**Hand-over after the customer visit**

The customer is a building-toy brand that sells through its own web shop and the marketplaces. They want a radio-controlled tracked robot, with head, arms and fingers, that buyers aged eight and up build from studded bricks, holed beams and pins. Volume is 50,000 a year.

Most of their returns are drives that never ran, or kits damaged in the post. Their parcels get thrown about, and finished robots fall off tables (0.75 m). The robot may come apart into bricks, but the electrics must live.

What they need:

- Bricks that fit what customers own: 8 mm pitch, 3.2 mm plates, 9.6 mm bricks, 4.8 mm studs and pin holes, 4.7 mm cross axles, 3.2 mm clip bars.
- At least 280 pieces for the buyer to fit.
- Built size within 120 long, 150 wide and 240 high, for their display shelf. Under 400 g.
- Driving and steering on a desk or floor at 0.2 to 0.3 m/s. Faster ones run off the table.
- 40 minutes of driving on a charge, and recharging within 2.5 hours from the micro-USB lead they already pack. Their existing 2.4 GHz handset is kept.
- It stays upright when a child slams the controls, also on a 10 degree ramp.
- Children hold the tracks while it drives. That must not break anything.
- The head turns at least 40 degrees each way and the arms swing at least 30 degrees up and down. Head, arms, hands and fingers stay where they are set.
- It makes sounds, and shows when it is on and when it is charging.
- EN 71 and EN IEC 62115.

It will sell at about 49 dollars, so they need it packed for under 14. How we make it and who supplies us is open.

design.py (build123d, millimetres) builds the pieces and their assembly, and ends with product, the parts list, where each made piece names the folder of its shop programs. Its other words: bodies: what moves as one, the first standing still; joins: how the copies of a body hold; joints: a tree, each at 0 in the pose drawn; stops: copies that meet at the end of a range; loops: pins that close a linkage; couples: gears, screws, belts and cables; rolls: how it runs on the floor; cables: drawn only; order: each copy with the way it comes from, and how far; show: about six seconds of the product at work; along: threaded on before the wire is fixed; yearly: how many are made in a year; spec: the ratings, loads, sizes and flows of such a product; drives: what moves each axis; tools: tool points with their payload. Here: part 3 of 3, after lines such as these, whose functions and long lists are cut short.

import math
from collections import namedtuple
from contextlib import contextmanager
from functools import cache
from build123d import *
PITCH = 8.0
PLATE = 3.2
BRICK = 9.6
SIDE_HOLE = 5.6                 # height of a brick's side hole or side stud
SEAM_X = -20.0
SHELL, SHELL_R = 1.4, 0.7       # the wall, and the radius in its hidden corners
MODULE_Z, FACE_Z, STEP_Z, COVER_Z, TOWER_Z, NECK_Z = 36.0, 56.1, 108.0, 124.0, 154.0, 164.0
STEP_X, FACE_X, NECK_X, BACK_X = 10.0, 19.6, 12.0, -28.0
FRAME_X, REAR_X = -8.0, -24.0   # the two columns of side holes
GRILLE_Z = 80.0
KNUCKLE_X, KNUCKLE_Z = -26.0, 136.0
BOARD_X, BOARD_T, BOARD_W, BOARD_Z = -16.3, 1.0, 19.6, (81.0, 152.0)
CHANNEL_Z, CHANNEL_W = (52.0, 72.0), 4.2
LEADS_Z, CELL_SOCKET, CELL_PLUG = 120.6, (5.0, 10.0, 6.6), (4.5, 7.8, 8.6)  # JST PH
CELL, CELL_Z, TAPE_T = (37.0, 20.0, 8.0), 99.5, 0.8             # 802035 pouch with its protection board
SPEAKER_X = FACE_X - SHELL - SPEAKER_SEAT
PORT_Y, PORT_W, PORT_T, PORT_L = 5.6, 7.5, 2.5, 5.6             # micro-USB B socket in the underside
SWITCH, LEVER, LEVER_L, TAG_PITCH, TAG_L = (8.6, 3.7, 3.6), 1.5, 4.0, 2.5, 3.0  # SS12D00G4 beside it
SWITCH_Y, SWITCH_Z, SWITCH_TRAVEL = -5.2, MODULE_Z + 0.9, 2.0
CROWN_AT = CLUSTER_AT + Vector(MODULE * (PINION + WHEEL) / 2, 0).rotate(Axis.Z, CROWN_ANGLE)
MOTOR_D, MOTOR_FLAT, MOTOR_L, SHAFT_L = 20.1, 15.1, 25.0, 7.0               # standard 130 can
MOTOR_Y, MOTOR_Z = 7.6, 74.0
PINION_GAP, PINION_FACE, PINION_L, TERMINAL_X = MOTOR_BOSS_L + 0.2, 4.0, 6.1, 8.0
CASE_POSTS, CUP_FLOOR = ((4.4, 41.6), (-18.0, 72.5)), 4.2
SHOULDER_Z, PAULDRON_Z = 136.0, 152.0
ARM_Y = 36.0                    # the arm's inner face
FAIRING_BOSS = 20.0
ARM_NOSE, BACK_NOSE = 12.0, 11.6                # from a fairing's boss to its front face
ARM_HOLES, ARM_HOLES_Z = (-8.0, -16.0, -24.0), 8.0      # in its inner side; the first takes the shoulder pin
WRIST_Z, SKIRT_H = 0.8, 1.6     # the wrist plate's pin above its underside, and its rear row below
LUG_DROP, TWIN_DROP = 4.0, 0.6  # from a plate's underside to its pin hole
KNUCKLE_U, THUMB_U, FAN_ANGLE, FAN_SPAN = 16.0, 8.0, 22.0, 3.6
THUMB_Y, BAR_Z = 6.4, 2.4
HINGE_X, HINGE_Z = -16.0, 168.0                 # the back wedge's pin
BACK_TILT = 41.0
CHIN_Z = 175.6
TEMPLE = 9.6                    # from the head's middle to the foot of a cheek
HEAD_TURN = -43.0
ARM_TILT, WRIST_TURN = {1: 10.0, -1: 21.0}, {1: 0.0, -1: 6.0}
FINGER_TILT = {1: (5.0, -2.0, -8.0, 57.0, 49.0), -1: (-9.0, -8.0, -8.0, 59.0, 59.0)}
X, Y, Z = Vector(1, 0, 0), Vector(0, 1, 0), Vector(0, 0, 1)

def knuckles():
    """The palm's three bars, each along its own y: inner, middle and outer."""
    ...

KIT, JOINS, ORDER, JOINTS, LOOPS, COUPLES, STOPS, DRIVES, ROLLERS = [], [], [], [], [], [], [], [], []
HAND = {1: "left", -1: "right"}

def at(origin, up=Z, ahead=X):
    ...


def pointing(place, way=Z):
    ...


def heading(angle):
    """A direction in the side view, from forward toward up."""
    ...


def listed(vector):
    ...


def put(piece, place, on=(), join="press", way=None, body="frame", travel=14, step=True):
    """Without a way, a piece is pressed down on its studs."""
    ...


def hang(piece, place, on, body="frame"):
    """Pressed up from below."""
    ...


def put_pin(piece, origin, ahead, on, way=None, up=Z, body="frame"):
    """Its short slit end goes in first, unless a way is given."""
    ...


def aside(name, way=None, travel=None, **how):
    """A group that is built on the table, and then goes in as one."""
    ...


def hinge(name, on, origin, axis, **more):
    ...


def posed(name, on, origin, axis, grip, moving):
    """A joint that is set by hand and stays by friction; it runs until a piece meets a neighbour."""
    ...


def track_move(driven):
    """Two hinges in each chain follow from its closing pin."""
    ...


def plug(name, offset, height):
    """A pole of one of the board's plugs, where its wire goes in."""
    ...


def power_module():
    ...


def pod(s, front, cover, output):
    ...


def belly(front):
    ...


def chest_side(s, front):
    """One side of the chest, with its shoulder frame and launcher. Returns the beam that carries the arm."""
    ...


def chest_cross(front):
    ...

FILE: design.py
def back(front, cover):
    """The fairings, the neck frame and the wedge on the back. Returns the neck frame."""
    pin = put("Blue long pin", at((KNUCKLE_X, PITCH / 2, KNUCKLE_Z), Z, -Y), cover, way=Y, travel=26)
    for s in (1, -1):
        put(f"Purple back fairing {HAND[s]}", at((KNUCKLE_X + FAIRING_BOSS, s * PITCH, KNUCKLE_Z), s * Y, -Z), pin, "snap", travel=20)
    key = put("Black axle 2", at((FRAME_X, 0, NECK_Z - PITCH), X, Z), front, way=Z)
    down, up = heading(-90 - BACK_TILT), heading(180 - BACK_TILT)
    spot = lambda u, y, w: Vector(HINGE_X, y, HINGE_Z) + down * (u - PITCH) + up * (w + BRICK - SIDE_HOLE)
    with aside("back", Z, 30):
        neck = put("Black neck frame", at((0, 0, HINGE_Z)), key)
        bricks = []
        for s in (1, -1):
            pin = put_pin("Blue pin", (HINGE_X, s * PITCH, HINGE_Z), s * Y, neck)
            bricks.append(put("Black holed brick 1x2", at(spot(12, s * 12, -BRICK), up, down), pin, "snap", s * Y))
            put_pin("White half pin", spot(16, s * 16, SIDE_HOLE - BRICK), s * Y, bricks[-1])
        wedge = put("Purple back wedge", at(spot(0, 0, 0), up, down), bricks)
        for u, colour in ((24, "Black"), (40, "Pale blue")):
            hang(f"{colour} plate 2x2", at(spot(u, 0, -PLATE), up, down), wedge)
    return neck


def arm(s, frame):
    side, out = HAND[s], s * Y
    plate, shoulder, wrist = f"{side} shoulder plate", f"{side} shoulder", f"{side} wrist"
    pivot = Vector(FRAME_X, s * ARM_Y, SHOULDER_Z)
    panel = Pos(pivot) * Rot(0, ARM_TILT[s], 0) * Pos(-ARM_HOLES[0], 0, -ARM_HOLES_Z)
    cuff = panel * Pos(ARM_NOSE, s * (FAIRING_BOSS - PITCH), 0) * Rot(-s * WRIST_TURN[s], 0, 0)
    spot = lambda studs, plates: cuff * Pos(studs * PITCH, 0, plates * PLATE - WRIST_Z)

    pin = put_pin("Black pin", pivot, out, frame)
    with aside(f"{side} arm", out, 20):
        fairing = put(f"Purple arm fairing {side}", panel, pin, "snap", out, shoulder)
        with aside(f"{side} forearm", pointing(cuff, X), 20):
            base = put("Black wrist plate", spot(1, 0), fairing, "snap", body=wrist)
            palm = put("Black palm", spot(1.5, 1), base, body=wrist)
            put("Purple facet wedge", spot(0, 1), (base, palm), body=wrist)
            handle = hang("Black handle plate", spot(1.5, -1), base, wrist)
            bars = [(palm, spot(1.5, 1) * bar) for bar in knuckles()[::s]]
            bars += [(handle, spot(1.5, -1) * Pos(THUMB_U, s * y, BAR_Z)) for y in (-THUMB_Y, THUMB_Y)]
            for k, ((holder, bar), tilt) in enumerate(zip(bars, FINGER_TILT[s]), 1):
                place, body = bar * Rot(0, tilt, 0) * Rot(90, 0, 0), f"{side} finger {k}"
                finger = put("Grey finger", place, holder, "snap", pointing(place, X), body)
                posed(body, wrist, bar.position, pointing(bar, Y), holder, finger)
    posed(shoulder, "frame", pivot, Y, pin, fairing)
    hinge(wrist, shoulder, cuff.position, pointing(cuff, X), holds_by=[base, fairing])      # it turns right round

    pivot = Vector(FRAME_X, s * ARM_Y, PAULDRON_Z)
    pin = put_pin("Blue long pin", pivot, out, frame)
    eyes = put("Black twin-lug plate", at(pivot + out * PITCH + Z * TWIN_DROP), pin, "snap", out, plate, 26)
    put("Purple shoulder wedge", at(pivot + Z * TWIN_DROP, Z, out), eyes, body=plate)
    posed(plate, "frame", pivot, Y, pin, eyes)


def head(neck):
    turn = Rot(0, 0, HEAD_TURN)
    add_on = lambda piece, origin, on, up=Z, ahead=X: put(piece, turn * at(origin, up, ahead), on, body="neck")
    x, ear_z, top = PITCH / 2, CHIN_Z + 4 * PLATE + SIDE_HOLE, CHIN_Z + 4 * PLATE + BRICK
    with aside("head", Z, 20):
        chin = put("Black neck plate", turn * at((PITCH, 0, CHIN_Z)), neck, "snap", body="neck")
        below = add_on("Light grey plate 2x3", (PITCH, 0, CHIN_Z + PLATE), chin)
        add_on("Black tile 1x2", (2 * PITCH, 0, CHIN_Z + 2 * PLATE), below, ahead=Y)
        for plates in (2, 3):
            below = add_on("Black plate 2x2", (x, 0, CHIN_Z + plates * PLATE), below)
        skull = add_on("Black head brick", (x, 0, CHIN_Z + 4 * PLATE), below)
        fore = aft = skull
        for reach in (PITCH, PITCH + PLATE):
            fore = add_on("Clear blue round plate", (x + reach, 0, ear_z), fore, X, Z)
            aft = add_on("Black plate 1x2", (x - reach, 0, ear_z), aft, -X, Y)
        add_on("Clear blue eye", (x + PITCH + 2 * PLATE, 0, ear_z), fore, X, Z)
        add_on("Pale blue slope 2x3", (x - PITCH - 2 * PLATE, 0, ear_z + 1.5 * PITCH), aft, -X, -Z)
        for s in (1, -1):
            add_on("Black facet wedge", (x, s * TEMPLE, top), skull, s * Y, -Z)
        with aside("crown", Z, 14):
            scalp = add_on("Black plate 2x2", (x, 0, top), skull)
            crown = add_on("Purple facet wedge", (x, 0, top + PLATE), scalp)
            for s in (1, -1):
                side = add_on("Black slope 1x2", (0, 0, top + PLATE), scalp, Z, s * Y)
                brim = hang("Black plate 1x3", turn * at((0, s * 12, top)), (crown, side), "neck")
                add_on("Purple slope 1x1", (-PITCH, s * PITCH, top + PLATE), brim, Z, s * Y)
    posed("neck", "frame", (0, 0, HINGE_Z), Z, chin, neck)


def build():
    front, cover, outputs = power_module()
    belly(front)
    for s in (1, -1):
        pod(s, front, cover, outputs[s])
    neck = back(front, cover)
    frames = {s: chest_side(s, front) for s in (1, -1)}
    chest_cross(front)
    for s in (1, -1):
        arm(s, frames[s])
    head(neck)


# Where each posed joint ends, in degrees from its pose, and the two pieces that meet there.
LIMITS = {
    "left finger 1": ((-158, "Grey finger-1", "Purple facet wedge-1"), (71, "Grey finger-1", "Grey finger-4")),
    "left finger 2": ((-154, "Grey finger-2", "Black palm-1"), (119, "Grey finger-2", "Black handle plate-1")),
    "left finger 3": ((-145, "Grey finger-3", "Purple facet wedge-1"), (78, "Grey finger-3", "Grey finger-5")),
    "left finger 4": ((-62, "Grey finger-4", "Grey finger-1"), (71, "Grey finger-4", "Black handle plate-1")),
    "left finger 5": ((-57, "Grey finger-5", "Grey finger-3"), (79, "Grey finger-5", "Black handle plate-1")),
    "left shoulder": ((-46, "Purple facet wedge-1", "Purple shoulder wedge-1"), (26, "Purple arm fairing left-1", "Purple shoulder wedge-1")),
    "left shoulder plate": ((-41, "Purple shoulder wedge-1", "Purple arm fairing left-1"), (68, "Purple shoulder wedge-1", "Purple arm fairing left-1")),
    "right finger 1": ((-144, "Grey finger-6", "Purple facet wedge-2"), (87, "Grey finger-6", "Grey finger-9")),
    "right finger 2": ((-148, "Grey finger-7", "Black palm-2"), (125, "Grey finger-7", "Black handle plate-2")),
    "right finger 3": ((-145, "Grey finger-8", "Purple facet wedge-2"), (86, "Grey finger-8", "Grey finger-10")),
    "right finger 4": ((-67, "Grey finger-9", "Grey finger-6"), (69, "Grey finger-9", "Black handle plate-2")),
    "right finger 5": ((-67, "Grey finger-10", "Grey finger-8"), (69, "Grey finger-10", "Black handle plate-2")),
    "right shoulder": ((-58, "Purple facet wedge-2", "Purple shoulder wedge-2"), (15, "Purple arm fairing right-1", "Purple shoulder wedge-2")),
    "right shoulder plate": ((-25, "Purple shoulder wedge-2", "Purple arm fairing right-1"), (72, "Purple shoulder wedge-2", "Purple arm fairing right-1")),
    "neck": ((-6, "Black neck plate-1", "Black brick 2x2-3"), (92, "Black neck plate-1", "Black brick 2x2-1")),
}
build()

# ================================================================ pieces and colours
COLOURS = {"Black": "#1b1b1d plastic", "Grey": "#68696c plastic", "Light grey": "#b9babc plastic", "White": "#f4f2ee plastic", "Purple": "#6a32b4 plastic",
           "Pale blue": "#a3cdf5 plastic", "Azure": "#1b9be0 plastic", "Blue": "#1c62c8 plastic", "Clear blue": "#1e96e6 clear plastic"}
ACETAL = ("pin", "axle", "sprocket")
SPRUNG = ("pin", "long_pin")    # only their slit legs flex: 0.8 thick, and drawn free, with the pads 0.25 over the hole
MADE = {"Module front": ("ABS", "Light grey"), "Back cover": ("ABS", "Grey"), "Gearbox left": ("ABS", "White"), "Gearbox right": ("ABS", "White"), "Gearbox middle": ("ABS", "White"),
        "Switch cap": ("ABS", "Black"), "Track link": ("acetal (POM)", "Black"), "Black neck plate": ("acetal (POM)", "Black"),
        "Black wrist plate": ("acetal (POM)", "Black"), "Motor pinion": ("PA6", "White"), "Crown wheel": ("PA6", "White"),
        "Cluster gear": ("PA6", "White"), "Output gear": ("acetal (POM)", "White")}
MOTOR, SLIDE_SWITCH = "DC motor 130 size 3-6 V 9000 rpm, knurled shaft 2 x 7, 100 nF across its tags", "slide switch SPDT SS12D00G4 0.5 A"
BOUGHT = {"Motor": {"bought": MOTOR, "material": "mild steel S235", "finish": "zinc steel", "grams": 16},
          "Motor shaft": {"bought": MOTOR, "material": "steel C45", "finish": "steel", "grams": 0.8},
          "Cell": {"bought": "lithium polymer cell 802035 3.7 V 500 mAh, 2C lasting and 5C peak, with protection board and thermistor", "finish": "aluminium", "grams": 11},
          "Cell plug": {"bought": "JST PH 3-pole keyed plug in its socket, 2 A", "finish": "white plastic", "grams": 0.4},
          "Foam tape": {"bought": "double-sided foam tape 30 x 14", "material": "foam", "finish": "#202020 plastic", "grams": 0.1},
          "Speaker": {"bought": "speaker 20 mm 8 ohm 0.5 W", "finish": "zinc steel", "grams": 2.5},
          "Charging socket": {"bought": "micro-USB B panel socket 5 V", "finish": "zinc steel", "grams": 0.5},
          "Switch": {"bought": SLIDE_SWITCH, "finish": "zinc steel", "grams": 0.3},
          "Switch lever": {"bought": SLIDE_SWITCH, "finish": "black plastic", "grams": 0.02},
          "Screw": {"bought": "TAPPING 2.2x6.5", "finish": "blackened steel"},
          "Crown pin": {"bought": "ISO2338 2x20"},
          "Cluster pin": {"bought": "ISO2338 2x24"}}


def colour_of(piece):
    return max((c for c in COLOURS if piece.startswith(c + " ")), key=len, default="")


def folder(piece):
    """One mould serves all colours; clear pieces have polished moulds of their own."""
    colour = colour_of(piece)
    name = piece[len(colour):].strip().lower().replace(" ", "_").replace("-", "_")
    return "clear_" + name if colour == "Clear blue" and name != "eye" else name


def described(piece):
    if piece in BOUGHT:
        return BOUGHT[piece]
    if piece == "Board":
        return {"folder": "board", "material": "FR4", "finish": "green"}
    colour = colour_of(piece)
    material, colour = MADE.get(piece) or ("PC" if colour == "Clear blue" else "acetal (POM)" if any(w in ACETAL for w in piece.split()) else "ABS", colour)
    return {"folder": folder(piece), "material": material, "finish": COLOURS[colour], **({"flexible": True} if folder(piece) in SPRUNG else {})}


@cache
def shape(name):
    return globals()["make_" + name]()


def copies(piece):
    return [c.place * shape(folder(piece)) for c in KIT if c.piece == piece]


if __name__ == "__main__":
    assembly = Compound(children=[
        *copies("Module front"),  # Module front
        *copies("Speaker"),  # Speaker
        *copies("Gearbox right"),  # Gearbox right
        *copies("Cluster pin"),  # Cluster pin
        *copies("Crown pin"),  # Crown pin
        *copies("Output gear"),  # Output gear
        *copies("Motor"),  # Motor
        *copies("Motor shaft"),  # Motor shaft
        *copies("Motor pinion"),  # Motor pinion
        *copies("Cluster gear"),  # Cluster gear
        *copies("Crown wheel"),  # Crown wheel
        *copies("Gearbox middle"),  # Gearbox middle
        *copies("Gearbox left"),  # Gearbox left
        *copies("Screw"),  # Screw
        *copies("Switch cap"),  # Switch cap
        *copies("Back cover"),  # Back cover
        *copies("Charging socket"),  # Charging socket
        *copies("Foam tape"),  # Foam tape
        *copies("Cell"),  # Cell
        *copies("Board"),  # Board
        *copies("Switch"),  # Switch
        *copies("Switch lever"),  # Switch lever
        *copies("Cell plug"),  # Cell plug
        *copies("Black plate 1x4"),  # Black plate 1x4
        *copies("Black plate 1x2"),  # Black plate 1x2
        *copies("Grey grille tile"),  # Grey grille tile
        *copies("Black side-stud plate"),  # Black side-stud plate
        *copies("Purple plate 1x6"),  # Purple plate 1x6
        *copies("Purple rounded brick 1x4"),  # Purple rounded brick 1x4
        *copies("Purple curved slope 1x3"),  # Purple curved slope 1x3
        *copies("Pale blue slope 1x1"),  # Pale blue slope 1x1
        *copies("Grey grille slope"),  # Grey grille slope
        *copies("Purple slope 1x2"),  # Purple slope 1x2
        *copies("Pale blue slope 1x2"),  # Pale blue slope 1x2
        *copies("Grey tile 1x3"),  # Grey tile 1x3
        *copies("Black pin"),  # Black pin

        *copies("Black half pin"),  # Black half pin
        *copies("Black L-beam 2x4"),  # Black L-beam 2x4
        *copies("Grey L-beam 2x4"),  # Grey L-beam 2x4
        *copies("Black beam 11"),  # Black beam 11
        *copies("Blue long pin"),  # Blue long pin
        *copies("Grey T-beam"),  # Grey T-beam
        *copies("Purple beam 3"),  # Purple beam 3
        *copies("Grey beam 9"),  # Grey beam 9
        *copies("Grey L-beam 3x5"),  # Grey L-beam 3x5
        *copies("Light grey axle 3"),  # Light grey axle 3
        *copies("Grey sprocket"),  # Grey sprocket
        *copies("Black axle 6"),  # Black axle 6
        *copies("Black long pin"),  # Black long pin
        *copies("Black beam 3"),  # Black beam 3
        *copies("Black L-beam 3x5"),  # Black L-beam 3x5
        *copies("Purple beam 9"),  # Purple beam 9
        *copies("Track link"),  # Track link
        *copies("Blue axle pin"),  # Blue axle pin
        *copies("White link 2"),  # White link 2
        *copies("Light grey half pin"),  # Light grey half pin
        *copies("Purple pod wedge left"),  # Purple pod wedge left
        *copies("Purple pod wedge right"),  # Purple pod wedge right
        *copies("White plate 2x3"),  # White plate 2x3
        *copies("Purple tile 2x2"),  # Purple tile 2x2
        *copies("Clear blue grille tile"),  # Clear blue grille tile
        *copies("Purple back fairing left"),  # Purple back fairing left
        *copies("Purple back fairing right"),  # Purple back fairing right
        *copies("Black axle 2"),  # Black axle 2
        *copies("Black neck frame"),  # Black neck frame
        *copies("Blue pin"),  # Blue pin
        *copies("Black holed brick 1x2"),  # Black holed brick 1x2
        *copies("White half pin"),  # White half pin
        *copies("Purple back wedge"),  # Purple back wedge
        *copies("Black plate 2x2"),  # Black plate 2x2
        *copies("Pale blue plate 2x2"),  # Pale blue plate 2x2
        *copies("Black holed brick 1x5"),  # Black holed brick 1x5
        *copies("Grey beam 4"),  # Grey beam 4
        *copies("Grey lug plate"),  # Grey lug plate
        *copies("Black wedge brick left"),  # Black wedge brick left
        *copies("Purple wedge plate left"),  # Purple wedge plate left
        *copies("Grey chest brick left"),  # Grey chest brick left
        *copies("Grey round brick"),  # Grey round brick
        *copies("Grey plate 2x3"),  # Grey plate 2x3
        *copies("Black brick 2x2"),  # Black brick 2x2
        *copies("Pale blue muzzle"),  # Pale blue muzzle
        *copies("Grey launcher bracket"),  # Grey launcher bracket
        *copies("Clear blue plate 1x2"),  # Clear blue plate 1x2
        *copies("Purple curved slope 2x2"),  # Purple curved slope 2x2
        *copies("Black wedge brick right"),  # Black wedge brick right
        *copies("Purple wedge plate right"),  # Purple wedge plate right
        *copies("Grey chest brick right"),  # Grey chest brick right
        *copies("Black cross hub"),  # Black cross hub
        *copies("Grey plate 1x1"),  # Grey plate 1x1
        *copies("Pale blue round plate"),  # Pale blue round plate
        *copies("Grey plate 1x2"),  # Grey plate 1x2
        *copies("Azure curved slope 1x2"),  # Azure curved slope 1x2
        *copies("Purple arch"),  # Purple arch
        *copies("Black wrist plate"),  # Black wrist plate
        *copies("Black palm"),  # Black palm
        *copies("Purple facet wedge"),  # Purple facet wedge
        *copies("Black handle plate"),  # Black handle plate
        *copies("Grey finger"),  # Grey finger
        *copies("Purple arm fairing left"),  # Purple arm fairing left
        *copies("Black twin-lug plate"),  # Black twin-lug plate
        *copies("Purple shoulder wedge"),  # Purple shoulder wedge
        *copies("Purple arm fairing right"),  # Purple arm fairing right
        *copies("Black neck plate"),  # Black neck plate
        *copies("Light grey plate 2x3"),  # Light grey plate 2x3
        *copies("Black tile 1x2"),  # Black tile 1x2
        *copies("Black head brick"),  # Black head brick
        *copies("Clear blue round plate"),  # Clear blue round plate
        *copies("Clear blue eye"),  # Clear blue eye
        *copies("Pale blue slope 2x3"),  # Pale blue slope 2x3
        *copies("Black facet wedge"),  # Black facet wedge
        *copies("Black slope 1x2"),  # Black slope 1x2
        *copies("Black plate 1x3"),  # Black plate 1x3
        *copies("Purple slope 1x1"),  # Purple slope 1x1
    ])


def lead(colour, d, *way):
    """One wire inside the module, through pairs of a point and a direction."""
    return {"d": d, "finish": f"{colour} plastic", "through": [["frame", listed(point), listed(Vector(towards).normalized())] for point, towards in way]}


def slack(y):
    """A loop up in the tower: with it the leads are plugged in while the back cover stands 30 off."""
    return [((8, y, 103.5), X + 0.3 * Z), ((15.5, y, 112), Z), ((10, y, 120), -X), ((4.5, y, 112), -Z), ((-3, y, 105.2), -X)]


def wiring():
    top, wires = MOTOR_Z + MOTOR_L + 2, []
    for s, side in HAND.items():
        inner, outer = (plug(f"{side} motor", s * pole, 3.2) for pole in (-0.5, 0.5))
        wires.append(lead("red", 0.8, ((CROWN_AT.X - TERMINAL_X, s * MOTOR_Y, top), X + 1.2 * Z), ((-5, s * 8.2, top + 1.8), X), *slack(s * 8.2), (outer, -X)))
        wires.append(lead("black", 0.8, ((CROWN_AT.X + TERMINAL_X, s * MOTOR_Y, top), X + Z - s * Y), *slack(inner.Y)[1:], (inner, -X)))
        colour, pole = ("red", "black")[s < 0], plug("speaker", s * 0.5, 3.2)
        wires.append(lead(colour, 0.8, ((SPEAKER_X - 2.2, s * 2.5, GRILLE_Z + 7), Z - 2 * X), ((12, s, 97), Z), *slack(s * 1.0)[1:], (pole, -X)))
    # From switch and socket up the cover's channel, behind the gearbox's upper post and forward over it: they are laid and plugged in before the cover goes on.
    tags = [(SWITCH_Y + k * TAG_PITCH, SWITCH_Z + SWITCH[2] + TAG_L) for k in (0, 1)] + [(PORT_Y + y, MODULE_Z + PORT_L) for y in (-1.3, 1.3)]
    floor, over = BACK_X + SHELL + 1.4, CASE_POSTS[1][1] + 5
    for k, (colour, (y, z)) in enumerate(zip(("yellow", "yellow", "black", "red"), tags)):
        pole, lane = plug("underside", k - 1.5, 1.6) - 2.6 * Z, k - 1.5
        wires.append(lead(colour, 0.8, ((SEAM_X, y, z), (-0.6, (lane - y) / 8, 1)), ((floor, lane, CHANNEL_Z[0]), Z), ((floor, lane, over - 4.5), Z), ((floor + 4.5, lane, over), X),
                          ((pole.X - 3.5, pole.Y, over), X), ((pole.X, pole.Y, over + 3.5), Z), (pole, Z)))
    for k, colour in enumerate(("red", "black", "white")):
        y, pole = 6.3 + 1.1 * k, plug("cell", 2.0 * (k - 1), CELL_PLUG[2])
        wires.append(lead(colour, 1.0, ((BACK_X + SHELL + TAPE_T + CELL[2] / 2, y, CELL_Z + CELL[0] / 2), Z), ((BOARD_X - 2, y, LEADS_Z), X), ((-4, y - 1, LEADS_Z), X),
                          ((-0.3, (y - 1 + pole.Y) / 2, (LEADS_Z + pole.Z) / 2), (0, (pole.Y - y + 1) / 8, -1)), (pole + 2.5 * X, -X), (pole, -X)))
    return wires


# Cell rail: 3.7 V from the protected 500 mAh cell, 0.7 A running and 2 A at most; three wires (plus, minus, thermistor) to plug BT1.
#   Left and right motor: one bridge of the DRV8847 each, limited to 1 A; two wires to J2 and to J3. There is no brake or encoder.
#   The controller ramps each start and stop over 0.3 s, which is a quarter of what tips the robot.
#   It reads both shunts, and stops the motors after 0.5 s of stall until the handset's button is let go. A 0.5 A resettable fuse in each motor's lead backs it up.
# Switched rail: 3.7 V, 0.25 A through the slide switch in the underside; two wires to J4. It feeds the power lamp, and the speaker by transistor Q1 and two wires to J5.
# Logic rail: 3.0 V, 30 mA from the regulator, for controller and radio. Switching off or a lost signal puts the bridges to sleep.
# Charging rail: 5 V, 0.3 A from the micro-USB socket; two more wires to J4 and the charger.
CABLES = wiring()

RUN_STEPS, RUN_STEP = 18, 0.25
FINGERS = [f"{side} finger {k}" for side in HAND.values() for k in (1, 2, 3)]


def drive(steps, look_from, look_to):
    return [{"move": {**track_move(step * RUN_STEP), "neck": round(look_from + (look_to - look_from) * k / len(steps), 1)}, "seconds": 0.08, "steady": True}
            for k, step in enumerate(steps, 1)]


product = {
    "name": "Tracked brick-built robot",
    "yearly": 50000,
    "pieces": {c.piece: described(c.piece) for c in KIT},
    "bodies": {body: [c.name for c in KIT if c.body == body] for body in dict.fromkeys(c.body for c in KIT)},
    "joins": JOINS,
    "joints": JOINTS,
    "loops": LOOPS,
    "stops": STOPS,
    "couples": COUPLES,
    "drives": DRIVES,
    "order": ORDER,
    "cables": CABLES,
    "tools": [{"on": c.name, "at": listed((c.place * Pos(KNUCKLE_U, 0)).position), "payload_kg": 0} for c in KIT if c.piece == "Black palm"],
    "rolls": {"along": [1, 0, 0], "wheels": ROLLERS, "driven_by": "left front idler"},    # each track is driven at its apex, and the two steer
    "show": [*drive(range(1, RUN_STEPS + 1), 0, -HEAD_TURN),
             {"move": {"left shoulder": -40, "right shoulder": -50, "left wrist": -15, "right wrist": 10, "neck": -2 * HEAD_TURN}, "seconds": 1.2},
             {"move": {finger: 55 for finger in FINGERS}, "seconds": 0.8},
             {"move": {"left shoulder": -10, "right shoulder": -20, "neck": -HEAD_TURN}, "seconds": 1},
             {"move": {"left wrist": -80, "right wrist": 80, "left shoulder plate": 15, "right shoulder plate": 15}, "seconds": 1},
             {"move": {**{f"{side} {joint}": 0 for side in HAND.values() for joint in ("shoulder", "wrist", "shoulder plate")}, **{finger: 0 for finger in FINGERS}}, "seconds": 1},
             *drive(range(RUN_STEPS - 1, -1, -1), -HEAD_TURN, 0)],
    "spec": {"size": [90, 140, 210], "grams": 320, "volts": 3.7, "run_hours": 0.67,
             "loads": [{"joint": motor["joint"], "newton_metres": motor["peak"]} for motor in DRIVES]},
}
